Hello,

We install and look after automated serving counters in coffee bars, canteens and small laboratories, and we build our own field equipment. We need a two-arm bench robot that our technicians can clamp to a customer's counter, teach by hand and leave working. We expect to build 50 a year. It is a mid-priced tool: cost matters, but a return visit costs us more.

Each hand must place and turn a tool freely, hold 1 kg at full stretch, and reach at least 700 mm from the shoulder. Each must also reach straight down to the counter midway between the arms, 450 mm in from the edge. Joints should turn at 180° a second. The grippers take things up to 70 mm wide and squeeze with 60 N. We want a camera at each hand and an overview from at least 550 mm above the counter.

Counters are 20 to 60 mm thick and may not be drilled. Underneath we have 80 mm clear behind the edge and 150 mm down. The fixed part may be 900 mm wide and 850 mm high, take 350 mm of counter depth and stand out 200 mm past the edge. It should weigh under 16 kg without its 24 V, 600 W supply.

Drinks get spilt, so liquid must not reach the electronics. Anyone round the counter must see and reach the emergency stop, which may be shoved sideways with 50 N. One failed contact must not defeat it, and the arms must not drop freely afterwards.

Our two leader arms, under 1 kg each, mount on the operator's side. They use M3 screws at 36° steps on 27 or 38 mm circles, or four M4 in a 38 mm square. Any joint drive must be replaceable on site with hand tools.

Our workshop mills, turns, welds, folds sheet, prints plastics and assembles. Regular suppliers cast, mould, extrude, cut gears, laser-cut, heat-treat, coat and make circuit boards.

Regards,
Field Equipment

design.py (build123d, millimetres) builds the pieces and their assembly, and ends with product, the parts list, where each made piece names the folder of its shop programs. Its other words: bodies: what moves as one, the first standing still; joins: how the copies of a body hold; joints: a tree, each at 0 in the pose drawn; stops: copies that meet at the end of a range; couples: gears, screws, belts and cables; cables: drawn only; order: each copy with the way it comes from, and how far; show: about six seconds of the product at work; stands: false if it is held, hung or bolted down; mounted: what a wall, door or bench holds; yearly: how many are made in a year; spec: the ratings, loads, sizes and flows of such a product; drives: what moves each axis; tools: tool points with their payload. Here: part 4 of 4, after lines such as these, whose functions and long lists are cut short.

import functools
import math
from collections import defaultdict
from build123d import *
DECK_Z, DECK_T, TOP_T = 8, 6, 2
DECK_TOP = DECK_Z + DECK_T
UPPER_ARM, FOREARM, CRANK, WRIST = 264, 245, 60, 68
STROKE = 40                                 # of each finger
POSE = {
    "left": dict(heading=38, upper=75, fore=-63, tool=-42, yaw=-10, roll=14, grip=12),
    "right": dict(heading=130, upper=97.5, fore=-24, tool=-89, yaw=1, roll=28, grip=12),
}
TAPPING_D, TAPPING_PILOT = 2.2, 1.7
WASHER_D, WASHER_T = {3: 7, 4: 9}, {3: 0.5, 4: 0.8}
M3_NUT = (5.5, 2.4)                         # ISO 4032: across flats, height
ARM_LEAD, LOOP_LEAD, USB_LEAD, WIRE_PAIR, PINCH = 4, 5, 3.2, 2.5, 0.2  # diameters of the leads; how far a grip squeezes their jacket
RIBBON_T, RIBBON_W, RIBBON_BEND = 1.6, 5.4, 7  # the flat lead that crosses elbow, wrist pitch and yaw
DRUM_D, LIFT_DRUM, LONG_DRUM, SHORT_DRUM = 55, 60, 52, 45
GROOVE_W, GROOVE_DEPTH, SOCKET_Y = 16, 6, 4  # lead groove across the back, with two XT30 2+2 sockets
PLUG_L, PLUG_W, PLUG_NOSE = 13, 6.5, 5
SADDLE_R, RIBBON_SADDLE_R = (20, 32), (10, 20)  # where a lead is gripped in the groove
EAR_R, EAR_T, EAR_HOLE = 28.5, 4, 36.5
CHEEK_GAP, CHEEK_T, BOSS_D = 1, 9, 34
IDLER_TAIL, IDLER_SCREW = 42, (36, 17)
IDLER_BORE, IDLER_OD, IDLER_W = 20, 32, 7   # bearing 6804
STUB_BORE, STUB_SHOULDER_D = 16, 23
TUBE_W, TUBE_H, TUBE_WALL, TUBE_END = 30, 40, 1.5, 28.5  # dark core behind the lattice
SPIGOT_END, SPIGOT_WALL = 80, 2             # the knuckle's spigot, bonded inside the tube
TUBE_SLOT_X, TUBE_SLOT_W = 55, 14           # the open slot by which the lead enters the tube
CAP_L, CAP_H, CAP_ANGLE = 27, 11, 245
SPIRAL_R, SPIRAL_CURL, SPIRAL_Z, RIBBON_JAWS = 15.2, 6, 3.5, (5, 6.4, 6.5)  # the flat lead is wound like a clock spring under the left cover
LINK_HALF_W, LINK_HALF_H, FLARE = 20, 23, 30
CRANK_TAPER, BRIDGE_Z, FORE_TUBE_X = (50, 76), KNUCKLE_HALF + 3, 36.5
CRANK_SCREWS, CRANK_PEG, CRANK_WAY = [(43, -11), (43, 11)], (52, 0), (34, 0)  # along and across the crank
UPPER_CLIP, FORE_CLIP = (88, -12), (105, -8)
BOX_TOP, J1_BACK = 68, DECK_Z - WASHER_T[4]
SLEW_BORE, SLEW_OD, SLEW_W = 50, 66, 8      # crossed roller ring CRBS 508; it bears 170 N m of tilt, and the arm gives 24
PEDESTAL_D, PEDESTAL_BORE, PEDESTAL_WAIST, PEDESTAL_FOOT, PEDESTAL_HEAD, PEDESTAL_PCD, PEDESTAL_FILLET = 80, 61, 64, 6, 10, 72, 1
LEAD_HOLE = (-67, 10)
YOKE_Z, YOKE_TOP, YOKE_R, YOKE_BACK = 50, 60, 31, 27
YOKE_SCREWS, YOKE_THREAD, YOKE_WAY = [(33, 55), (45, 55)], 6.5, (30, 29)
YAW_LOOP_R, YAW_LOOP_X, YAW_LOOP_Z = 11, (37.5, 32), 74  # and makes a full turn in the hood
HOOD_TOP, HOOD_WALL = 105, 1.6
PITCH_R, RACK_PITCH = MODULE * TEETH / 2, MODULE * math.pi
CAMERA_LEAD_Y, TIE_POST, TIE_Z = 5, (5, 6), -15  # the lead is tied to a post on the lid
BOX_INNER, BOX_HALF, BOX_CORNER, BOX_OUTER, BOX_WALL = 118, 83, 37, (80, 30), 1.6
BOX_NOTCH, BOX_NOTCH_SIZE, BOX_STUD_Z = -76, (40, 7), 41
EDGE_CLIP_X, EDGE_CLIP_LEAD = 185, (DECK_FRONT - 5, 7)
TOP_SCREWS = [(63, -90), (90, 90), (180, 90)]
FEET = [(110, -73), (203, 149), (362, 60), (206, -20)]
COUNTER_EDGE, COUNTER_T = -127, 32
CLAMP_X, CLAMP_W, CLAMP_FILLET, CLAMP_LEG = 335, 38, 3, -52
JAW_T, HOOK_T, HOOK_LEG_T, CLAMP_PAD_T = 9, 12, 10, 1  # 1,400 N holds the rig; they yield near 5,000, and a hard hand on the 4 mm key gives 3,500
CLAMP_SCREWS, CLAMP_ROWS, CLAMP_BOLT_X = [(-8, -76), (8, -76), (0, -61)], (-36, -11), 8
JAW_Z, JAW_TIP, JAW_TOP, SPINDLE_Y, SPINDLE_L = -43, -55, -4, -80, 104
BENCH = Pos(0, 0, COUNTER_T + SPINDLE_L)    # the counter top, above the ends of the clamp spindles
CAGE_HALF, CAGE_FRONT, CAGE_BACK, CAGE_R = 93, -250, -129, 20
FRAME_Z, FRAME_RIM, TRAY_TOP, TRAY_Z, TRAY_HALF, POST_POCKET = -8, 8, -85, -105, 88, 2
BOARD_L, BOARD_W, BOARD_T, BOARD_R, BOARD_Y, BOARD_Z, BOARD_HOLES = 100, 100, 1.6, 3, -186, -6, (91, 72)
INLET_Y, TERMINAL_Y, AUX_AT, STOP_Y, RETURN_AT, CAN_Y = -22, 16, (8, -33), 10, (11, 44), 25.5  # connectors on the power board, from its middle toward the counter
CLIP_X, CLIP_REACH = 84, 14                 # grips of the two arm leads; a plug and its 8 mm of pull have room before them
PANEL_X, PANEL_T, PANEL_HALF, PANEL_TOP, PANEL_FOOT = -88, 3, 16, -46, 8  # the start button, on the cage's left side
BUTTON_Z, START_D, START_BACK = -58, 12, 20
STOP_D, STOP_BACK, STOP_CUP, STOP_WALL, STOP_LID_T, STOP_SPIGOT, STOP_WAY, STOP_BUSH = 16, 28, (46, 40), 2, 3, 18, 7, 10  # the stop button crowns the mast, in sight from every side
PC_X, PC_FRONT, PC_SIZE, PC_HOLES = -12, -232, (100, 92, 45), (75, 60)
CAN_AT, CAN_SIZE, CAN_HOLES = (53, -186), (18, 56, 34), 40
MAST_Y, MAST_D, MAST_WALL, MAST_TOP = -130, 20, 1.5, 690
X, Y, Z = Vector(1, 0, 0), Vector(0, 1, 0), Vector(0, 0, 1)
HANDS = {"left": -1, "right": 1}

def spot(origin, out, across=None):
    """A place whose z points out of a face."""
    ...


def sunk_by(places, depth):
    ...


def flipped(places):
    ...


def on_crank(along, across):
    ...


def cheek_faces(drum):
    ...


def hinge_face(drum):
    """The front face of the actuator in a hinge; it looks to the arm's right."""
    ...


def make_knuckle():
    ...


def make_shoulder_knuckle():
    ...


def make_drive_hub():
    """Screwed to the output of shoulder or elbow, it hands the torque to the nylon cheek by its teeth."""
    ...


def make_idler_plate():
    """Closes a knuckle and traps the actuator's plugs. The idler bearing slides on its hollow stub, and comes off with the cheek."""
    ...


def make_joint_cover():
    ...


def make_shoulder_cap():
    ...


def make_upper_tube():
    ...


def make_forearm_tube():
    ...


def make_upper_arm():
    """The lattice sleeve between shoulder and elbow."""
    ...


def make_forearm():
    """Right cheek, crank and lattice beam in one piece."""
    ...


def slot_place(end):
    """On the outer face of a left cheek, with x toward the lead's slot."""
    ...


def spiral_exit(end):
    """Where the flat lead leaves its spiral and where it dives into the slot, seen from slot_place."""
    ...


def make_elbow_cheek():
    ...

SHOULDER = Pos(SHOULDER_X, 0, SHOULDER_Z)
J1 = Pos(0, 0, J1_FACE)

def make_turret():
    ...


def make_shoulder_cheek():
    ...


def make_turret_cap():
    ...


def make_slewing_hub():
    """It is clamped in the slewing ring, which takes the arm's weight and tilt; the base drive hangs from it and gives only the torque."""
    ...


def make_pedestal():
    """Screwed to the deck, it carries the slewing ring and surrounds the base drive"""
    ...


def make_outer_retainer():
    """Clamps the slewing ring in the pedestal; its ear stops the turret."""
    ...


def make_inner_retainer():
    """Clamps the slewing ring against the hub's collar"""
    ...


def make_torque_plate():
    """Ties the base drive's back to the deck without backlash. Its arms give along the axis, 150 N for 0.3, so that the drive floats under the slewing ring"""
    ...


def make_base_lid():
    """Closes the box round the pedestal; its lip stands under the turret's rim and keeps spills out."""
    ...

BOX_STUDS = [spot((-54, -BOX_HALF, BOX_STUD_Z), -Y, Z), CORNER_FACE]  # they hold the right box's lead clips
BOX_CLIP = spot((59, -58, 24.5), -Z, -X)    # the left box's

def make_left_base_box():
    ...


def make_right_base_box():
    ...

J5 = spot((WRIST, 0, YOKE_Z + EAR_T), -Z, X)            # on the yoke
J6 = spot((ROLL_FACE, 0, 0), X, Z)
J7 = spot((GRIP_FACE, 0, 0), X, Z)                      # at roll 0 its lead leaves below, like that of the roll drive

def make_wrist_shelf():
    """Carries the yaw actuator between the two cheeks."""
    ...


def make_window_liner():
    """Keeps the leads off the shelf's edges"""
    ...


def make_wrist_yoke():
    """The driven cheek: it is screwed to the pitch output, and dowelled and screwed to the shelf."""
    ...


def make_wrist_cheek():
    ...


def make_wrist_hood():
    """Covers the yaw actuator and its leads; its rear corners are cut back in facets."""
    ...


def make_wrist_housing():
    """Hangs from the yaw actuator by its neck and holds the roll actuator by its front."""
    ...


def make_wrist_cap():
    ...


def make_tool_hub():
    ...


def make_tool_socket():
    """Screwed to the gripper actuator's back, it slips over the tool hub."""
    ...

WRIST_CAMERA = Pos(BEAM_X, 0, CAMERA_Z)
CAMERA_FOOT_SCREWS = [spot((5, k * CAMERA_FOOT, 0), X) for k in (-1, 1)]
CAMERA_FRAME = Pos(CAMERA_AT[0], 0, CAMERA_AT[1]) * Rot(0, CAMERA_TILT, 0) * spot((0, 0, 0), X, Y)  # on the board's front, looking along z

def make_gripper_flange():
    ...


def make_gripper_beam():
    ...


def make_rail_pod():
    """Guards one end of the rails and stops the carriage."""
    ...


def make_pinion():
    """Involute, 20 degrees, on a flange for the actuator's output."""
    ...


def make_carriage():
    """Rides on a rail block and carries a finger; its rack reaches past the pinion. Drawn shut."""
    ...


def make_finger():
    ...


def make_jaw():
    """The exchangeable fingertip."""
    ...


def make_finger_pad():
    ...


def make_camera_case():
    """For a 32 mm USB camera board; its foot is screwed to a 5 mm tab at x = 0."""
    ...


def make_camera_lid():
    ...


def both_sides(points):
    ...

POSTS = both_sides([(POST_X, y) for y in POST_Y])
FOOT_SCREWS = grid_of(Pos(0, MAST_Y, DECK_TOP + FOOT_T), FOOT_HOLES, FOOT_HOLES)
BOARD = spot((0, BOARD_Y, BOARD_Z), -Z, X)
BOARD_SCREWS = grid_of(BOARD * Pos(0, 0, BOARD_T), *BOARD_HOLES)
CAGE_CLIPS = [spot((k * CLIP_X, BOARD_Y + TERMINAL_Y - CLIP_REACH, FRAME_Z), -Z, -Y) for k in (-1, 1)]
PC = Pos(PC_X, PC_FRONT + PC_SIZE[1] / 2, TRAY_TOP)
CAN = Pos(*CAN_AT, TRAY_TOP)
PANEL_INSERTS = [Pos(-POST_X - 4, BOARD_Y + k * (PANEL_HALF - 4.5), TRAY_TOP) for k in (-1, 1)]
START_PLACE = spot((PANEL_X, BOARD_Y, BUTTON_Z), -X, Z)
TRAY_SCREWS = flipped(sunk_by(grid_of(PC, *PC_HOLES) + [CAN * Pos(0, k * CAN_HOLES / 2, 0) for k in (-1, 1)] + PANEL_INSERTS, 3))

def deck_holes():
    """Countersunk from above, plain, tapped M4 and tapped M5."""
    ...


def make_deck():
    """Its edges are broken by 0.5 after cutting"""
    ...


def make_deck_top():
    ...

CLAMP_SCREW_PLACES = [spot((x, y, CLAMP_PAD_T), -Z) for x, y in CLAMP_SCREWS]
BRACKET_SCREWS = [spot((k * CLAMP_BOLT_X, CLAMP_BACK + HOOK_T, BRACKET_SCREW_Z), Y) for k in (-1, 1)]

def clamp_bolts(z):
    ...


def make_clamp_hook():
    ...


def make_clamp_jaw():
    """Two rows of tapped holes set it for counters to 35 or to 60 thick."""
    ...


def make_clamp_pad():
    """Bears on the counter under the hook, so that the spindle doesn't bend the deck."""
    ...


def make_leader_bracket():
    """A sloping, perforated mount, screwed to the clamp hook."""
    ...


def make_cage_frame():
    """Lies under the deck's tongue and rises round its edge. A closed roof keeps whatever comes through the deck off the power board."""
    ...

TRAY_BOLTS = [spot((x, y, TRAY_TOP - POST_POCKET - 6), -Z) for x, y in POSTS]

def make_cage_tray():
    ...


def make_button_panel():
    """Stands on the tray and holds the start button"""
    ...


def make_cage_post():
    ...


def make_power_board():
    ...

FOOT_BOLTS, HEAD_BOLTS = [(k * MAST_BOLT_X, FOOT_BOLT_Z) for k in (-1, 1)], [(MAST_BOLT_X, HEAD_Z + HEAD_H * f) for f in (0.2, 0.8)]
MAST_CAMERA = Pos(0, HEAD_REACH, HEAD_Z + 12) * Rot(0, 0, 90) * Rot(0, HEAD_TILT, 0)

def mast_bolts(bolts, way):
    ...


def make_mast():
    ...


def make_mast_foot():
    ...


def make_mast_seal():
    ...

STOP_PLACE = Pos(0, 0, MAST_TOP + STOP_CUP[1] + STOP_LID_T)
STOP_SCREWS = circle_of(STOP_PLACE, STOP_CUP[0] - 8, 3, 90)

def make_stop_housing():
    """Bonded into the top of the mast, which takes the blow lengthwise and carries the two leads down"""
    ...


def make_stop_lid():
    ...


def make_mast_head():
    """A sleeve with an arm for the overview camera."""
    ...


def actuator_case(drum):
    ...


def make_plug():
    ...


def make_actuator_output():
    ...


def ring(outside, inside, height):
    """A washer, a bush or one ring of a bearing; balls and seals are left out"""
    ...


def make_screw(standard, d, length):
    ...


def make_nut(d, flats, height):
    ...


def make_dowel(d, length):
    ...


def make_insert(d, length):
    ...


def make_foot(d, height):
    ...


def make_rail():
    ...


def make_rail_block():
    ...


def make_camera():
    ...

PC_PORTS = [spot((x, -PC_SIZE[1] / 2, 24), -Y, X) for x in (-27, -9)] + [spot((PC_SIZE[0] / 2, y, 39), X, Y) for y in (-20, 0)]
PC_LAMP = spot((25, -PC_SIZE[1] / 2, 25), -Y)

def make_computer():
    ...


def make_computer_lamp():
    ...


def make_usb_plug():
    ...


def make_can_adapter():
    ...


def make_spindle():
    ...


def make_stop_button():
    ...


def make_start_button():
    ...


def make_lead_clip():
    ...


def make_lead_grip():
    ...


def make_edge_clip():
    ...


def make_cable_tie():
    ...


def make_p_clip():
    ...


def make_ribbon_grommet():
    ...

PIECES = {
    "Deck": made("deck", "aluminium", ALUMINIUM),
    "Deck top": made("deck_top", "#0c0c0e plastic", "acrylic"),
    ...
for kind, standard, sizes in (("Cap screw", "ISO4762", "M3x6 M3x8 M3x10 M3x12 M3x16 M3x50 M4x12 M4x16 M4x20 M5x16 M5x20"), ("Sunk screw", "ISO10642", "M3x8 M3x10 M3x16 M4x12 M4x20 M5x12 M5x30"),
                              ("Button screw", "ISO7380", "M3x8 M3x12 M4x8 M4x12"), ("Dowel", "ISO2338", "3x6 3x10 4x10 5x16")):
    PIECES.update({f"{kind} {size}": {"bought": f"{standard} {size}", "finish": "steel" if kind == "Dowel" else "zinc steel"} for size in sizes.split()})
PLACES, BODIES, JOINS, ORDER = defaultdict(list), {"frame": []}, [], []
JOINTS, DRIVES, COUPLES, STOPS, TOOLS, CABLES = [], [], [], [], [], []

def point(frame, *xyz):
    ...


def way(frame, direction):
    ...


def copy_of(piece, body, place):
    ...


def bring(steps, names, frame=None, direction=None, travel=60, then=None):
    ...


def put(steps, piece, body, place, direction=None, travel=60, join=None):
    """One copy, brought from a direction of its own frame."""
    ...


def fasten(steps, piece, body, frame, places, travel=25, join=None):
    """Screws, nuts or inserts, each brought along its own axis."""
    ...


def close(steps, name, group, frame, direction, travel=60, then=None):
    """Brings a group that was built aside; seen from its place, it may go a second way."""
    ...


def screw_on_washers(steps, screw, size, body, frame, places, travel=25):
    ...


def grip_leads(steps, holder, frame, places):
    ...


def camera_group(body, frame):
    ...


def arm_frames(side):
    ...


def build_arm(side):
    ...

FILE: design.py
def build_frame():
    here = BENCH
    deck = put(ORDER, "Deck", "frame", here)
    for x, y in both_sides(FEET):
        put(ORDER, "Deck foot", "frame", here * Pos(x, y, DECK_Z), -Z, 10, (deck, "glue"))

    steps = []                                              # cage
    frame = put(steps, "Cage frame", "frame", here)
    fasten(steps, "Insert M3x6", "frame", here, sunk_by(BOARD_SCREWS, BOARD_T), 10, (frame, "press"))
    put(steps, "Power board", "frame", here * BOARD, Z, 30)
    fasten(steps, "Button screw M3x8", "frame", here, BOARD_SCREWS)
    grip_leads(steps, frame, here, CAGE_CLIPS)
    close(ORDER, "cage top", steps, here, -Z, 30)
    bring(ORDER, [copy_of("Cage post", "frame", here * Pos(x, y, TRAY_TOP - POST_POCKET)) for x, y in POSTS], here, -Z, 20)
    fasten(ORDER, "Sunk screw M5x30", "frame", here, deck_holes()[0], 40)
    steps = []
    put(steps, "Cage tray", "frame", here)
    computer = copy_of("Computer", "frame", here * PC)
    bring(steps, [computer, copy_of("Computer lamp", "frame", here * PC * PC_LAMP)], here, Z, 20)
    put(steps, "CAN adapter", "frame", here * CAN, Z, 50)
    buttons = []
    panel = put(buttons, "Button panel", "frame", here)
    fasten(buttons, "Insert M3x6", "frame", here, flipped(PANEL_INSERTS), 10, (panel, "press"))
    put(buttons, "Start button", "frame", here * START_PLACE, Z, 30)
    fasten(buttons, "Start button nut", "frame", here, flipped(sunk_by([START_PLACE], PANEL_T)), START_BACK)
    close(steps, "buttons", buttons, here, Z, 50)
    fasten(steps, "Button screw M3x8", "frame", here, TRAY_SCREWS)
    close(ORDER, "cage tray", steps, here, -Z, 70)
    fasten(ORDER, "Cap screw M5x16", "frame", here, TRAY_BOLTS, 35)
    fasten(ORDER, "USB plug", "frame", here * PC, PC_PORTS, 20, (computer, "press"))
    put(ORDER, "Deck top", "frame", here, Z, 10)
    fasten(ORDER, "Button screw M4x8", "frame", here, [Pos(x, y, DECK_TOP + TOP_T) for x, y in both_sides(TOP_SCREWS)])
    for hand in HANDS.values():
        put(ORDER, "Edge clip", "frame", here * Pos(hand * EDGE_CLIP_X, 0, 0), -Y, 20, (deck, "clamp"))

    for side in HANDS:
        build_arm(side)

    for side, hand in HANDS.items():                        # clamps
        steps, at = [], here * Pos(hand * CLAMP_X, 0, 0)
        bracket = put(steps, "Leader bracket", "frame", at)
        fasten(steps, "Insert M4x8", "frame", at, sunk_by(BRACKET_SCREWS, HOOK_T), 12, (bracket, "press"))
        hook = put(steps, "Clamp hook", "frame", at, Y, 70)
        fasten(steps, "Sunk screw M4x20", "frame", at, BRACKET_SCREWS)
        put(steps, "Clamp pad", "frame", at, -Z, 10, (hook, "glue"))
        close(ORDER, f"{side} clamp", steps, at, -Z, 30)
        fasten(ORDER, "Sunk screw M5x12", "frame", at, CLAMP_SCREW_PLACES)
        steps = []
        jaw = put(steps, "Clamp jaw", "frame", at)
        spindle = put(steps, "Clamp spindle", f"{side} spindle", at * Pos(0, SPINDLE_Y, -COUNTER_T), Z, 100)
        close(ORDER, f"{side} clamp jaw", steps, at, Y, 30)
        fasten(ORDER, "Cap screw M5x20", "frame", at, clamp_bolts(CLAMP_ROWS[0]))
        JOINTS.append({"name": f"{side} clamp", "type": "screw", "on": "frame", "moves": f"{side} spindle", "at": point(at, 0, SPINDLE_Y, JAW_Z), "axis": [0, 0, 1], "pitch": 1.25,
                       "range": [(JAW_Z + 8 + COUNTER_T) / 1.25 * 360, COUNTER_T / 1.25 * 360], "holds_by": [spindle, jaw]})

    at = here * Pos(0, MAST_Y, 0)                           # mast
    put(ORDER, "Mast seal", "frame", at, Z, 10)
    foot = put(ORDER, "Mast foot", "frame", at, Z, 20)
    fasten(ORDER, "Button screw M4x12", "frame", here, FOOT_SCREWS)
    mast = put(ORDER, "Mast", "frame", at, Z, 60, (foot, "clamp"))
    steps = []
    put(steps, "Mast head", "frame", at, join=(mast, "clamp"))
    close(steps, "mast camera", camera_group("frame", at * MAST_CAMERA), at * MAST_CAMERA, Z)
    fasten(steps, "Sunk screw M3x10", "frame", at * MAST_CAMERA, CAMERA_FOOT_SCREWS)
    close(ORDER, "mast head", steps, at, Z, 130)
    fasten(ORDER, "Nut M3", "frame", at, sunk_by(mast_bolts(FOOT_BOLTS + HEAD_BOLTS, 1), M3_NUT[1]), 15)
    screw_on_washers(ORDER, "Cap screw M3x16", 3, "frame", at, mast_bolts(FOOT_BOLTS + HEAD_BOLTS, -1))
    put(ORDER, "Stop housing", "frame", at, Z, 30, (mast, "glue"))
    steps = []
    put(steps, "Stop lid", "frame", at)
    put(steps, "Stop button", "frame", at * STOP_PLACE, Z, 40)
    fasten(steps, "Stop button nut", "frame", at, flipped(sunk_by([STOP_PLACE], STOP_LID_T)), STOP_BACK)
    close(ORDER, "stop button", steps, at, Z, 40)
    fasten(ORDER, "Tapping screw", "frame", at, STOP_SCREWS)


build_frame()

# ================================================================ electrics
# 24 V, 25 A: an outside supply feeds the power board's keyed XT60 inlet.
#   Brake chopper, 5.4 A above 27 V, through a 2 A time-lag fuse and a thermal link that lies between its two resistors.
#   Left arm and right arm, 24 V, held to 11 A each by the controller, through a 15 A blade fuse, a MOSFET and a 16 A changeover relay. The MOSFET ramps the rail up
#   after the contact has closed, and cuts it a second time; a lamp shows that the rail is live.
#   Relay coils, 24 V, 0.1 A, from behind the chopper's fuse and link, so that the arms don't run without it; then through a 0.5 A fuse and a latch
#   that only the start button sets. The stop button has one contact in their plus and one in their return, each on a lead and a plug of its own:
#   either cuts all 14 drives, and a short between the two blows the fuse.
#   A second button with the same contacts comes in the box, for the counter's far edge; its lead goes between the board and these two plugs.
# 15 V, 2 A: a converter behind a 3 A fuse feeds the computer, which stays on.
# 5 V, 0.5 A a port: the computer's USB feeds the CAN adapter and the three cameras.
# Each actuator holds its own driver and both encoders, and has no holding brake. Without power the relay lays its arm's rail on 1.5 ohms,
# so that the motors' own windings brake the arm as it sinks.
# A four-core ETFE lead for 15 A (2 x 1 mm2 in the open and 2 x 0.75 mm2 in the links, with a CAN pair) runs from the board's 16 A terminal
# to the base drive and on from drive to drive to the gripper. Each bus has 120 ohms on the board and in the gripper drive.
# From the elbow to the roll drive it is flat, 5.4 x 1.6 and fine-stranded, with its cores parted where it turns on edge. At elbow and wrist pitch it is gripped
# in the stub and on the cheek, and between them a spiral of 11 to 17 mm radius takes the joint's turn. At the yaw it is gripped by cap and hood,
# and a loop closes from 11 to 7 mm radius as it pays out 25 mm.
# The camera leads are tied at the camera and gripped by a clip on each long link; the loops between hold what the joints need.
# The plugs at the power board, the CAN adapter, the cameras and the computer's supply are not drawn; the leads end at their sockets


def via(body, frame, xyz, heading):
    return [body, point(frame, *xyz), way(frame, Vector(heading).normalized())]


def rounded(a, b):
    """Points along a bend of more than a radian on one body, so that the lead runs round it in an arc."""
    (p, u), (q, v) = ((Vector(at), Vector(heading)) for _, at, heading in (a, b))
    turn = math.radians(u.get_angle(v))
    if turn < 1 or a[0] != b[0]:
        return []
    reach = (q - p).length / math.cos(turn / 4) ** 2
    middle = via(a[0], Location(), (p + q) / 2 + (u - v) * reach / 8, (q - p) * 1.5 - (u + v) * reach / 4)
    return [*rounded(a, middle), middle, *rounded(middle, b)]


def lead(d, *through):
    points = [p for a, b in zip(through, through[1:]) for p in (a, *rounded(a, b))]
    CABLES.append({"d": d, "finish": "black rubber", "through": [*points, through[-1]]})


def backward(through):
    return [[body, at, [-v for v in heading]] for body, at, heading in through[::-1]]


def hanging(body, points):
    """A free run through points measured from the counter top, each heading from the point before it to the next."""
    return [via(body, BENCH, b, (Vector(b) - Vector(a)).normalized() + (Vector(c) - Vector(b)).normalized()) for a, b, c in zip(points, points[1:], points[2:])]


def from_plug(body, face, drum, socket, toward, rim=DRUM_D / 2):
    """From a plug along the groove in an actuator's back."""
    return [via(body, face, (toward * x, socket * SOCKET_Y, GROOVE_DEPTH / 2 - 0.2 - drum), toward * X) for x in (PLUG_L / 2, rim)]


def coil(body, frame, radii, angles, heights):
    """An arc, spiral or helix about a frame's z, between two radii, angles and heights."""
    (r0, r1), (a0, a1), (z0, z1) = radii, angles, heights
    count, turn, points = math.ceil(abs(a1 - a0) / 45), math.radians(a1 - a0), []
    for k in range(count + 1):
        r, angle, z = (u + (v - u) * k / count for u, v in (radii, angles, heights))
        points.append(via(body, frame * Rot(0, 0, angle), (r, 0, z), (r1 - r0, r * turn, z1 - z0)))
    return points


def into_tube(body, frame, drum=LONG_DRUM):
    """From a hinge's actuator through the slot of the link's tube, and out of the knuckle's spigot."""
    if drum == LONG_DRUM:
        slant = via(body, frame, (TUBE_SLOT_X - 10, TUBE_W / 2 + 1, -2.5), (1, -0.7, 0.1))
    else:
        slant = via(body, frame, (IDLER_TAIL - 1, TUBE_W / 2 + 4, -3), (1, -0.9, 0.1))
    return from_plug(body, frame * hinge_face(drum), drum, -1, 1, DRUM_D / 2 - 3) + [slant, via(body, frame, (SPIGOT_END - 8, 3, 0), X)]


def through_stub(fixed, knuckle_frame, moving, frame, end):
    """From a hinge's actuator through the grommet in its stub, round a spiral under the cover and back in through the left cheek."""
    inner, outer = cheek_faces(LONG_DRUM)
    stub, cheek = knuckle_frame * spot((0, outer, 0), Y, -Z), frame * slot_place(end)
    rise, (leave, dive) = SPIRAL_Z - RIBBON_BEND, spiral_exit(end)
    centre, heading = Vector(RIBBON_BEND - SOCKET_Y, -SPIRAL_CURL), (dive - leave).normalized()
    start = math.degrees(math.atan2(centre.Y, centre.X))
    last = (stub.inverse() * cheek * Pos(leave)).position
    turns = 330 + (start - math.degrees(math.atan2(last.Y, last.X)) - 330) % 360
    spiral = coil(moving, stub, (centre.length + SPIRAL_CURL, SPIRAL_R), (start, start - turns), (SPIRAL_Z, SPIRAL_Z))
    return [via(fixed, stub, (-SOCKET_Y, 0, LONG_DRUM / 2 - 0.4 - outer), Z), via(fixed, stub, (-SOCKET_Y, 0, rise), Z),
            *coil(fixed, stub * Pos(centre), (SPIRAL_CURL, SPIRAL_CURL), (90, start), (SPIRAL_Z, SPIRAL_Z))[:-1], *spiral,
            via(moving, cheek, dive - heading * RIBBON_BEND + Z * SPIRAL_Z, heading), via(moving, cheek, dive + Z * rise, -Z), via(moving, cheek, dive - Z * CHEEK_T, -Z)]


def camera_tail(body, lens):
    return [via(body, lens, (0, CAMERA_LEAD_Y, z), -Z) for z in (-7, TIE_Z - 3)]


def wire_arm(side):
    hand = HANDS[side]
    base, turret, upper, fore, yoke, wrist, tool = arm_frames(side)
    b1, b2, b3, b4, b5, b6 = (f"{side} {link}" for link in ("turret", "upper arm", "forearm", "yoke", "wrist", "gripper"))
    top, tip, shoulder = upper * Pos(UPPER_ARM, 0, 0) * Rot(0, 180, 0), fore * Pos(FOREARM, 0, CRANK) * Rot(0, 180, 0), turret * SHOULDER
    notch, board_z = hand * BOX_NOTCH, FRAME_Z - 4.5

    if hand > 0:                                            # in at the notch, round a loop that lets the box be lifted, and through its clips
        clips = [base * stud * Pos(-CLIP_REACH, 0, -BOX_WALL - 4.5) for stud in BOX_STUDS]
        inside = [via("frame", base, (notch, -BOX_HALF, DECK_TOP + 3.5), Y), *coil("frame", base * Pos(notch - 17, -59.5, 0), (17, 17), (0, 270), (18, 33))[:-1],
                  via("frame", base, (notch - 15, -77, 32), (1, 0, -0.05)), *(via("frame", clips[0], (0, y, 0), -Y) for y in (5, -5)), via("frame", base, (-22, -75, 31), X),
                  via("frame", base, (26, -74, 28), (1, 0.15, 0)), *(via("frame", clips[1], (0, y, 0), -Y) for y in (5, -5)), via("frame", base, (60, -22, 17), (-0.2, 1, -0.55))]
    else:
        inside = [via("frame", base, (notch - 3, -BOX_HALF, DECK_TOP + 3.5), Y), *(via("frame", base * BOX_CLIP, (-CLIP_REACH, y, 4.5), Y) for y in (-5, 5)), via("frame", base, (67, -16, 15), (-0.6, 0.8, -0.25))]
    lead(LOOP_LEAD, via("frame", BENCH, (hand * BOARD_L / 2, BOARD_Y + TERMINAL_Y, board_z), hand * X), via("frame", BENCH, (hand * CAGE_HALF, BOARD_Y + TERMINAL_Y, board_z), hand * X),
         via("frame", BENCH, (hand * 121, -141, 3), (hand * 0.2, 1, 0.25)), via("frame", BENCH, (hand * 145, -100, 6), (hand, 0.6, 0)),
         *(via("frame", BENCH, (hand * (EDGE_CLIP_X + x), *EDGE_CLIP_LEAD), hand * X) for x in (-10, 10)), via("frame", base, (notch - hand * 20, -105, 9), (hand, 0, 0.2)),
         *inside, *backward(from_plug("frame", base * J1, LONG_DRUM, -1, 1, PEDESTAL_D / 2 - 2)))
    if hand < 0:                                            # gripped in the box's top; the loop holds what the base's whole range needs
        loop = [via("frame", base, (-86, 40, 116), (-0.55, 0.8, 0.5)), via("frame", base, (-106, 90, 116), (0, 1, -0.15)), via("frame", base, (-62, 110, 110), (1, -0.4, 0.05))]
    else:
        loop = [via("frame", base, (-66, -16, 93), (0.1, -1, -0.1)), via("frame", base, (-61, -80, 90), (0, -1, 0.2)), via("frame", base, (-68, -107, 115), (-0.2, 0, 1)), via("frame", base, (-76, -72, 134), (0, 1, -0.4))]
    lead(LOOP_LEAD, *from_plug("frame", base * J1, LONG_DRUM, 1, -1, PEDESTAL_D / 2 + 3), via("frame", base, (-64, 5, 30), (-0.1, 0.15, 1)), *(via("frame", base, (*LEAD_HOLE, BOX_TOP + z), Z) for z in (-5, 4)), *loop,
         via(b1, shoulder, (0, cheek_faces(LIFT_DRUM)[1] + CAP_H, 0), -Y), via(b2, upper, (0, LIFT_DRUM / 2 - 0.4, 1.5), -Y))
    lead(ARM_LEAD, *into_tube(b2, upper, LIFT_DRUM), *backward(into_tube(b2, top)))
    lead(RIBBON_T, *through_stub(b2, top, b3, fore, on_crank(*CRANK_WAY)), via(b3, fore, (22, 9, 39), (0.4, -0.6, 0.7)), via(b3, fore, (FORE_TUBE_X + 14, 0, CRANK - 3), X),
         *backward(into_tube(b3, tip)))
    near, far = YAW_LOOP_X
    yaw_plug = lambda socket: [via(b4, yoke, (far, -socket * SOCKET_Y, HOOD_TOP - 17), Z), *backward(from_plug(b4, yoke * J5, SHORT_DRUM, socket, -1, WRIST - far - 8))]
    lead(RIBBON_T, *through_stub(b3, tip, b4, yoke, YOKE_WAY), via(b4, yoke, (34, 20, 39), (0.35, -0.25, 1)), via(b4, yoke, (38.5, 17, YOKE_Z + 5), Z), *yaw_plug(-1))
    turn = coil(b4, yoke * spot((0, -SOCKET_Y - YAW_LOOP_R, YAW_LOOP_Z), X, Y), (YAW_LOOP_R, YAW_LOOP_R), (0, 360), (near, far))
    lead(RIBBON_T, *from_plug(b5, wrist * J6, SHORT_DRUM, 1, 1, 24), via(b5, wrist, (-27, -SOCKET_Y, 39), (-0.65, 0, 1)), via(b4, yoke, (near - 2, -SOCKET_Y, YOKE_Z + 5), Z), *turn, *yaw_plug(1))
    if hand > 0:
        swing = [via(b5, wrist, (-24, -6, -68), (0.3, -0.2, -1)), via(b5, wrist, (10, -6, -86), (1, 0, 0.15))]
    else:
        swing = [via(b5, wrist, (-16, -33, -58), (0.25, -1, 0)), via(b5, wrist, (15, -49, -70), (1, 0.55, -0.3))]
    lead(LOOP_LEAD, *from_plug(b5, wrist * J6, SHORT_DRUM, -1, -1, SADDLE_R[1]), *swing, *backward(from_plug(b6, tool * J7, SHORT_DRUM, -1, -1, SADDLE_R[1])))

    lens = tool * WRIST_CAMERA * CAMERA_FRAME                # the camera lead runs outside, through a clip on each long link
    fore_clip, upper_clip = (*FORE_CLIP, CRANK + LINK_HALF_H + 4), (*UPPER_CLIP, LINK_HALF_H + 4)
    through = camera_tail(b6, lens)
    if hand > 0:
        through += [via(b6, tool, (47, -30, 66), (0.55, -1, -0.1)), via(b4, yoke, (136, -102, 52), (0.2, -1, 0.1)), via(b4, yoke, (104, -130, 56), (-1, -0.2, 0.1)), via(b4, yoke, (56, -110, 58), (-1, 0.7, -0.3)),
                    via(b4, yoke, (26, -76, 34), (-0.8, 0.5, -0.8)), via(b3, fore, (218, -42, 94), (-1, 0.6, 0.1))]
    else:
        through += [via(b6, tool, (41, 34, 55), (0.2, 1, 0)), via(b4, yoke, (110, 104, 40), (-0.4, 1, -0.3)), via(b4, yoke, (44, 124, 20), (-1, -0.2, -0.1)), via(b3, fore, (205, 40, 94), (-0.7, -1, 0.1))]
    through += [via(b3, fore, (fore_clip[0] + 30, fore_clip[1], fore_clip[2] + 1), -X), via(b3, fore, (fore_clip[0] - 10, *fore_clip[1:]), -X)]
    if hand > 0:
        through += [via(b3, fore, (26, -20, 88), (-1, -0.4, -0.35)), via(b3, fore, (-12, -56, 16), (-0.3, -0.1, -1)), via(b2, upper, (212, -36, 26), (-1, 0.45, 0.15))]
    else:
        through += [via(b3, fore, (32, -30, 84), (-1, -0.9, -0.7)), via(b3, fore, (2, -57, 14), (-0.1, -0.1, -1)), via(b2, upper, (212, -36, 20), (-1, 0.6, 0.5))]
    through += [via(b2, upper, (172, upper_clip[1], upper_clip[2] + 0.5), -X), via(b2, upper, (upper_clip[0] - 10, *upper_clip[1:]), -X)]
    if hand > 0:
        run = [(352, -14, 200), (338, -40, 160), (319, -56, 116), (301, -92, 68), (292, -104, 16), (300, -140, -18), (338, -176, -56), (308, -245, -110), (266, -280, -128), (222, -270, -99), (173, -262, -97), (138, -250, -92), (134, -230, -70), (112, -210, -50), (80, -206, -46)]
    else:
        run = [(-306, -14, 200), (-282, -37, 152), (-264, -50, 100), (-243, -92, 60), (-231, -134, 0), (-195, -160, -34), (-185, -185, -79), (-146, -220, -114), (-112, -262, -114), (-70, -296, -86), (-39, -290, -62)]
    port = BENCH * PC * PC_PORTS[2 if hand > 0 else 0]
    lead(USB_LEAD, *through, *hanging("frame", run), via("frame", port, (0, 0, 20), -Z))


def wire_frame():
    plug_z = BOARD_Z - BOARD_T - 7
    on_board = lambda x, y: via("frame", BENCH, (x, BOARD_Y + y, plug_z), -Z)
    lead(WIRE_PAIR, on_board(-2, STOP_Y), via("frame", BENCH, (-16, BOARD_Y + STOP_Y - 2, -33), -X), via("frame", BENCH, (-54, BOARD_Y + 2, -35), (-1, -0.1, 0)),
         via("frame", BENCH * START_PLACE, (START_D / 2 - 0.5, 0, 2 - START_BACK), -X))
    down = lambda x, z: [via("frame", BENCH * Pos(0, MAST_Y, 0), (x, 0, height), -Z) for height in (STOP_PLACE.position.Z - STOP_BACK, z)]  # inside the mast
    lead(WIRE_PAIR, *down(-1.5, -22), via("frame", BENCH, (-4, MAST_Y - 12, -34), (-0.25, -1, 0)), via("frame", BENCH, (-3, BOARD_Y + STOP_Y + 12, -34), (0.3, -1, 0)),
         *backward([on_board(1.5, STOP_Y)]))
    lead(WIRE_PAIR, *down(1.5, -22), via("frame", BENCH, (RETURN_AT[0], BOARD_Y + RETURN_AT[1], -22), Z), *backward([on_board(*RETURN_AT)]))
    lead(WIRE_PAIR, on_board(*AUX_AT), via("frame", BENCH, (20, BOARD_Y + AUX_AT[1] + 8, -35), (1, 0.3, 0)), via("frame", BENCH, (41, -210, -36), (1, 0, -0.2)), via("frame", BENCH, (52, -217, -52), -Z),
         via("frame", BENCH * PC, (PC_SIZE[0] / 2, -34, 18), -X))
    lead(WIRE_PAIR, on_board(0, CAN_Y), via("frame", BENCH, (14, BOARD_Y + CAN_Y, -33), X), via("frame", BENCH, (40, BOARD_Y + CAN_Y - 2, -33), (1, -0.3, 0)), via("frame", BENCH * CAN, (0, 20, CAN_SIZE[2]), -Z))
    ports = [BENCH * PC * port for port in PC_PORTS[1::2]]
    run = [(-21, -252, -61), (-14, -276, -82), (27, -264, -91), (70, -256, -88), (98, -228, -80), (98, -196, -74), (70, -190, -74)]
    lead(USB_LEAD, via("frame", ports[0], (0, 0, 20), Z), *hanging("frame", run), via("frame", BENCH * CAN, (CAN_SIZE[0] / 2, -4, 11), -X))
    lens = BENCH * Pos(0, MAST_Y, 0) * MAST_CAMERA * CAMERA_FRAME
    front = MAST_Y - MAST_D / 2 - 3.5
    run = [(-14, -104, 676), (-26, -124, 640), (-14, -146, 584), (0, front, 530), (0, front, 300), (0, front - 1, 100), (1, -150, 58), (18, -152, 30), (56, -128, 21), (98, -122, 22), (146, -150, -12), (128, -184, -44), (90, -186, -46)]
    lead(USB_LEAD, *camera_tail("frame", lens), via("frame", BENCH, (-20, -112, 664), (-0.5, -0.8, -0.2)), *hanging("frame", run)[1:], via("frame", ports[1], (0, 0, 20), -Z))


for side in HANDS:
    wire_arm(side)
wire_frame()

SHUT, OPEN = (round(math.degrees((v - POSE["left"]["grip"]) / PITCH_R), 1) for v in (2, STROKE - 2))
SHOW = [
    {"move": {"left grip": OPEN, "left shoulder": 14, "left elbow": 16, "left wrist pitch": -8, "right shoulder": 4, "right elbow": 18, "right wrist pitch": -22}, "seconds": 1.2},
    {"move": {"left base": 45, "left wrist yaw": 40, "left wrist roll": 76, "left wrist pitch": 12, "right base": -40, "right wrist roll": -90, "right wrist yaw": -20}, "seconds": 1.4},
    {"move": {"left grip": SHUT, "right shoulder": -16, "right elbow": 19, "right wrist pitch": -3, "right wrist yaw": 0, "right grip": OPEN}, "seconds": 1},
    {"move": {"left base": 0, "left wrist yaw": 0, "left wrist roll": 0, "left wrist pitch": -8, "left grip": OPEN, "right base": 0, "right shoulder": 4, "right elbow": 18, "right wrist pitch": -22, "right wrist roll": 0, "right grip": 0}, "seconds": 1.4},
    {"move": {"left shoulder": 0, "left elbow": 0, "left wrist pitch": 0, "left grip": 0, "right shoulder": 0, "right elbow": 0, "right wrist pitch": 0}, "seconds": 1.2},
]


def copies(piece, shape):
    return [place * shape for place in PLACES[piece]]


if __name__ == "__main__":
    assembly = Compound(children=[
        *copies("Deck", make_deck()),  # Deck
        *copies("Deck top", make_deck_top()),  # Deck top
        *copies("Clamp hook", make_clamp_hook()),  # Clamp hook
        *copies("Clamp jaw", make_clamp_jaw()),  # Clamp jaw
        *copies("Clamp pad", make_clamp_pad()),  # Clamp pad
        *copies("Leader bracket", make_leader_bracket()),  # Leader bracket
        *copies("Cage frame", make_cage_frame()),  # Cage frame
        *copies("Cage tray", make_cage_tray()),  # Cage tray
        *copies("Button panel", make_button_panel()),  # Button panel
        *copies("Cage post", make_cage_post()),  # Cage post
        *copies("Power board", make_power_board()),  # Power board
        *copies("Mast", make_mast()),  # Mast
        *copies("Mast foot", make_mast_foot()),  # Mast foot
        *copies("Mast seal", make_mast_seal()),  # Mast seal
        *copies("Stop housing", make_stop_housing()),  # Stop housing
        *copies("Stop lid", make_stop_lid()),  # Stop lid
        *copies("Mast head", make_mast_head()),  # Mast head
        *copies("Camera case", make_camera_case()),  # Camera case
        *copies("Camera lid", make_camera_lid()),  # Camera lid
        *copies("Left base box", make_left_base_box()),  # Left base box
        *copies("Right base box", make_right_base_box()),  # Right base box
        *copies("Base lid", make_base_lid()),  # Base lid
        *copies("Pedestal", make_pedestal()),  # Pedestal
        *copies("Outer retainer", make_outer_retainer()),  # Outer retainer
        *copies("Inner retainer", make_inner_retainer()),  # Inner retainer
        *copies("Torque plate", make_torque_plate()),  # Torque plate
        *copies("Slewing hub", make_slewing_hub()),  # Slewing hub
        *copies("Turret", make_turret()),  # Turret
        *copies("Turret cap", make_turret_cap()),  # Turret cap
        *copies("Shoulder cheek", make_shoulder_cheek()),  # Shoulder cheek
        *copies("Shoulder cap", make_shoulder_cap()),  # Shoulder cap
        *copies("Drive hub", make_drive_hub()),  # Drive hub
        *copies("Shoulder knuckle", make_shoulder_knuckle()),  # Shoulder knuckle
        *copies("Elbow knuckle", make_knuckle()),  # Elbow knuckle
        *copies("Wrist knuckle", make_knuckle()),  # Wrist knuckle
        *copies("Idler plate", make_idler_plate()),  # Idler plate
        *copies("Upper tube", make_upper_tube()),  # Upper tube
        *copies("Upper arm", make_upper_arm()),  # Upper arm
        *copies("Forearm", make_forearm()),  # Forearm
        *copies("Forearm tube", make_forearm_tube()),  # Forearm tube
        *copies("Elbow cheek", make_elbow_cheek()),  # Elbow cheek
        *copies("Joint cover", make_joint_cover()),  # Joint cover
        *copies("Wrist yoke", make_wrist_yoke()),  # Wrist yoke
        *copies("Wrist shelf", make_wrist_shelf()),  # Wrist shelf
        *copies("Window liner", make_window_liner()),  # Window liner
        *copies("Wrist cheek", make_wrist_cheek()),  # Wrist cheek
        *copies("Wrist hood", make_wrist_hood()),  # Wrist hood
        *copies("Wrist housing", make_wrist_housing()),  # Wrist housing
        *copies("Wrist cap", make_wrist_cap()),  # Wrist cap
        *copies("Tool hub", make_tool_hub()),  # Tool hub
        *copies("Tool socket", make_tool_socket()),  # Tool socket
        *copies("Gripper flange", make_gripper_flange()),  # Gripper flange
        *copies("Gripper beam", make_gripper_beam()),  # Gripper beam
        *copies("Rail pod", make_rail_pod()),  # Rail pod
        *copies("Pinion", make_pinion()),  # Pinion
        *copies("Carriage", make_carriage()),  # Carriage
        *copies("Finger", make_finger()),  # Finger
        *copies("Jaw", make_jaw()),  # Jaw
        *copies("Finger pad", make_finger_pad()),  # Finger pad
        *copies("Lift actuator", actuator_case(LIFT_DRUM)),  # Lift actuator
        *copies("Lift output", make_actuator_output()),  # Lift output
        *copies("Elbow actuator", actuator_case(LONG_DRUM)),  # Elbow actuator
        *copies("Elbow output", make_actuator_output()),  # Elbow output
        *copies("Large actuator", actuator_case(LONG_DRUM)),  # Large actuator
        *copies("Large output", make_actuator_output()),  # Large output
        *copies("Small actuator", actuator_case(SHORT_DRUM)),  # Small actuator
        *copies("Small output", make_actuator_output()),  # Small output
        *copies("Drive plug", make_plug()),  # Drive plug
        *copies("Idler inner ring", ring(23.8, IDLER_BORE, IDLER_W)),  # Idler inner ring
        *copies("Idler outer ring", ring(IDLER_OD, 23.9, IDLER_W)),  # Idler outer ring
        *copies("Slewing inner ring", ring(57, SLEW_BORE, SLEW_W)),  # Slewing inner ring
        *copies("Slewing outer ring", ring(SLEW_OD, 57.1, SLEW_W)),  # Slewing outer ring
        *copies("Rail", make_rail()),  # Rail
        *copies("Rail block", make_rail_block()),  # Rail block
        *copies("Camera", make_camera()),  # Camera
        *copies("Computer", make_computer()),  # Computer
        *copies("Computer lamp", make_computer_lamp()),  # Computer lamp
        *copies("USB plug", make_usb_plug()),  # USB plug
        *copies("CAN adapter", make_can_adapter()),  # CAN adapter
        *copies("Clamp spindle", make_spindle()),  # Clamp spindle
        *copies("Stop button", make_stop_button()),  # Stop button
        *copies("Stop button nut", make_nut(STOP_D, 19, 4)),  # Stop button nut
        *copies("Start button", make_start_button()),  # Start button
        *copies("Start button nut", make_nut(START_D, 14, 3)),  # Start button nut
        *copies("Lead grip", make_lead_grip()),  # Lead grip
        *copies("Edge clip", make_edge_clip()),  # Edge clip
        *copies("Cable tie", make_cable_tie()),  # Cable tie
        *copies("Lead bush", ring(STUB_BORE + 0.3, STUB_BORE - 3, EAR_T + CHEEK_GAP + IDLER_W)),  # Lead bush
        *copies("Lead clip", make_lead_clip()),  # Lead clip
        *copies("P clip", make_p_clip()),  # P clip
        *copies("Ribbon grommet", make_ribbon_grommet()),  # Ribbon grommet
        *copies("Deck foot", make_foot(20, DECK_Z)),  # Deck foot
        *copies("Washer M3", ring(WASHER_D[3], 3.2, WASHER_T[3])),  # Washer M3
        *copies("Washer M4", ring(WASHER_D[4], 4.3, WASHER_T[4])),  # Washer M4
        *copies("Nut M3", make_nut(3, *M3_NUT)),  # Nut M3
        *copies("Nut M4", make_nut(4, 7, 3.2)),  # Nut M4
        *copies("Insert M3x6", make_insert(3, 6)),  # Insert M3x6
        *copies("Insert M4x8", make_insert(4, 8)),  # Insert M4x8
        *copies("Tapping screw", make_screw("TAPPING", TAPPING_D, 9.5)),  # Tapping screw
        *copies("Cap screw M3x6", make_screw("ISO4762", 3, 6)),  # Cap screw M3x6
        *copies("Cap screw M3x8", make_screw("ISO4762", 3, 8)),  # Cap screw M3x8
        *copies("Cap screw M3x10", make_screw("ISO4762", 3, 10)),  # Cap screw M3x10
        *copies("Cap screw M3x12", make_screw("ISO4762", 3, 12)),  # Cap screw M3x12
        *copies("Cap screw M3x16", make_screw("ISO4762", 3, 16)),  # Cap screw M3x16
        *copies("Cap screw M3x50", make_screw("ISO4762", 3, 50)),  # Cap screw M3x50
        *copies("Cap screw M4x12", make_screw("ISO4762", 4, 12)),  # Cap screw M4x12
        *copies("Cap screw M4x16", make_screw("ISO4762", 4, 16)),  # Cap screw M4x16
        *copies("Cap screw M4x20", make_screw("ISO4762", 4, 20)),  # Cap screw M4x20
        *copies("Cap screw M5x16", make_screw("ISO4762", 5, 16)),  # Cap screw M5x16
        *copies("Cap screw M5x20", make_screw("ISO4762", 5, 20)),  # Cap screw M5x20
        *copies("Sunk screw M3x8", make_screw("ISO10642", 3, 8)),  # Sunk screw M3x8
        *copies("Sunk screw M3x10", make_screw("ISO10642", 3, 10)),  # Sunk screw M3x10
        *copies("Sunk screw M3x16", make_screw("ISO10642", 3, 16)),  # Sunk screw M3x16
        *copies("Sunk screw M4x12", make_screw("ISO10642", 4, 12)),  # Sunk screw M4x12
        *copies("Sunk screw M4x20", make_screw("ISO10642", 4, 20)),  # Sunk screw M4x20
        *copies("Sunk screw M5x12", make_screw("ISO10642", 5, 12)),  # Sunk screw M5x12
        *copies("Sunk screw M5x30", make_screw("ISO10642", 5, 30)),  # Sunk screw M5x30
        *copies("Button screw M3x8", make_screw("ISO7380", 3, 8)),  # Button screw M3x8
        *copies("Button screw M3x12", make_screw("ISO7380", 3, 12)),  # Button screw M3x12
        *copies("Button screw M4x8", make_screw("ISO7380", 4, 8)),  # Button screw M4x8
        *copies("Button screw M4x12", make_screw("ISO7380", 4, 12)),  # Button screw M4x12
        *copies("Dowel 3x6", make_dowel(3, 6)),  # Dowel 3x6
        *copies("Dowel 3x10", make_dowel(3, 10)),  # Dowel 3x10
        *copies("Dowel 4x10", make_dowel(4, 10)),  # Dowel 4x10
        *copies("Dowel 5x16", make_dowel(5, 16)),  # Dowel 5x16
    ])

product = {
    "name": "Two-arm bench robot",
    "yearly": 50,
    "pieces": PIECES,
    "bodies": BODIES,
    "joins": JOINS,
    "joints": JOINTS,
    "drives": DRIVES,
    "couples": COUPLES,
    "stops": STOPS,
    "tools": TOOLS,
    "cables": CABLES,
    "order": ORDER,
    "show": SHOW,
    "stands": False,
    "mounted": [name for name in BODIES["frame"] if name.startswith(("Deck foot", "Clamp pad"))],  # the counter is also gripped by the spindles' pads
    "spec": {
        "grams": 12000,                     # an estimate: two arms of about 4.3 kg, with deck, cage, clamps and mast
        "volts": 24,
        "watts": 600,
        "work": [{"drive": f"{side} grip", "by": "motor", "out": f"{side} finger A", "travel": STROKE, "newtons": 60, "rated": 3000} for side in HANDS],  # the driver's current limit sets the 60 N
    },
}
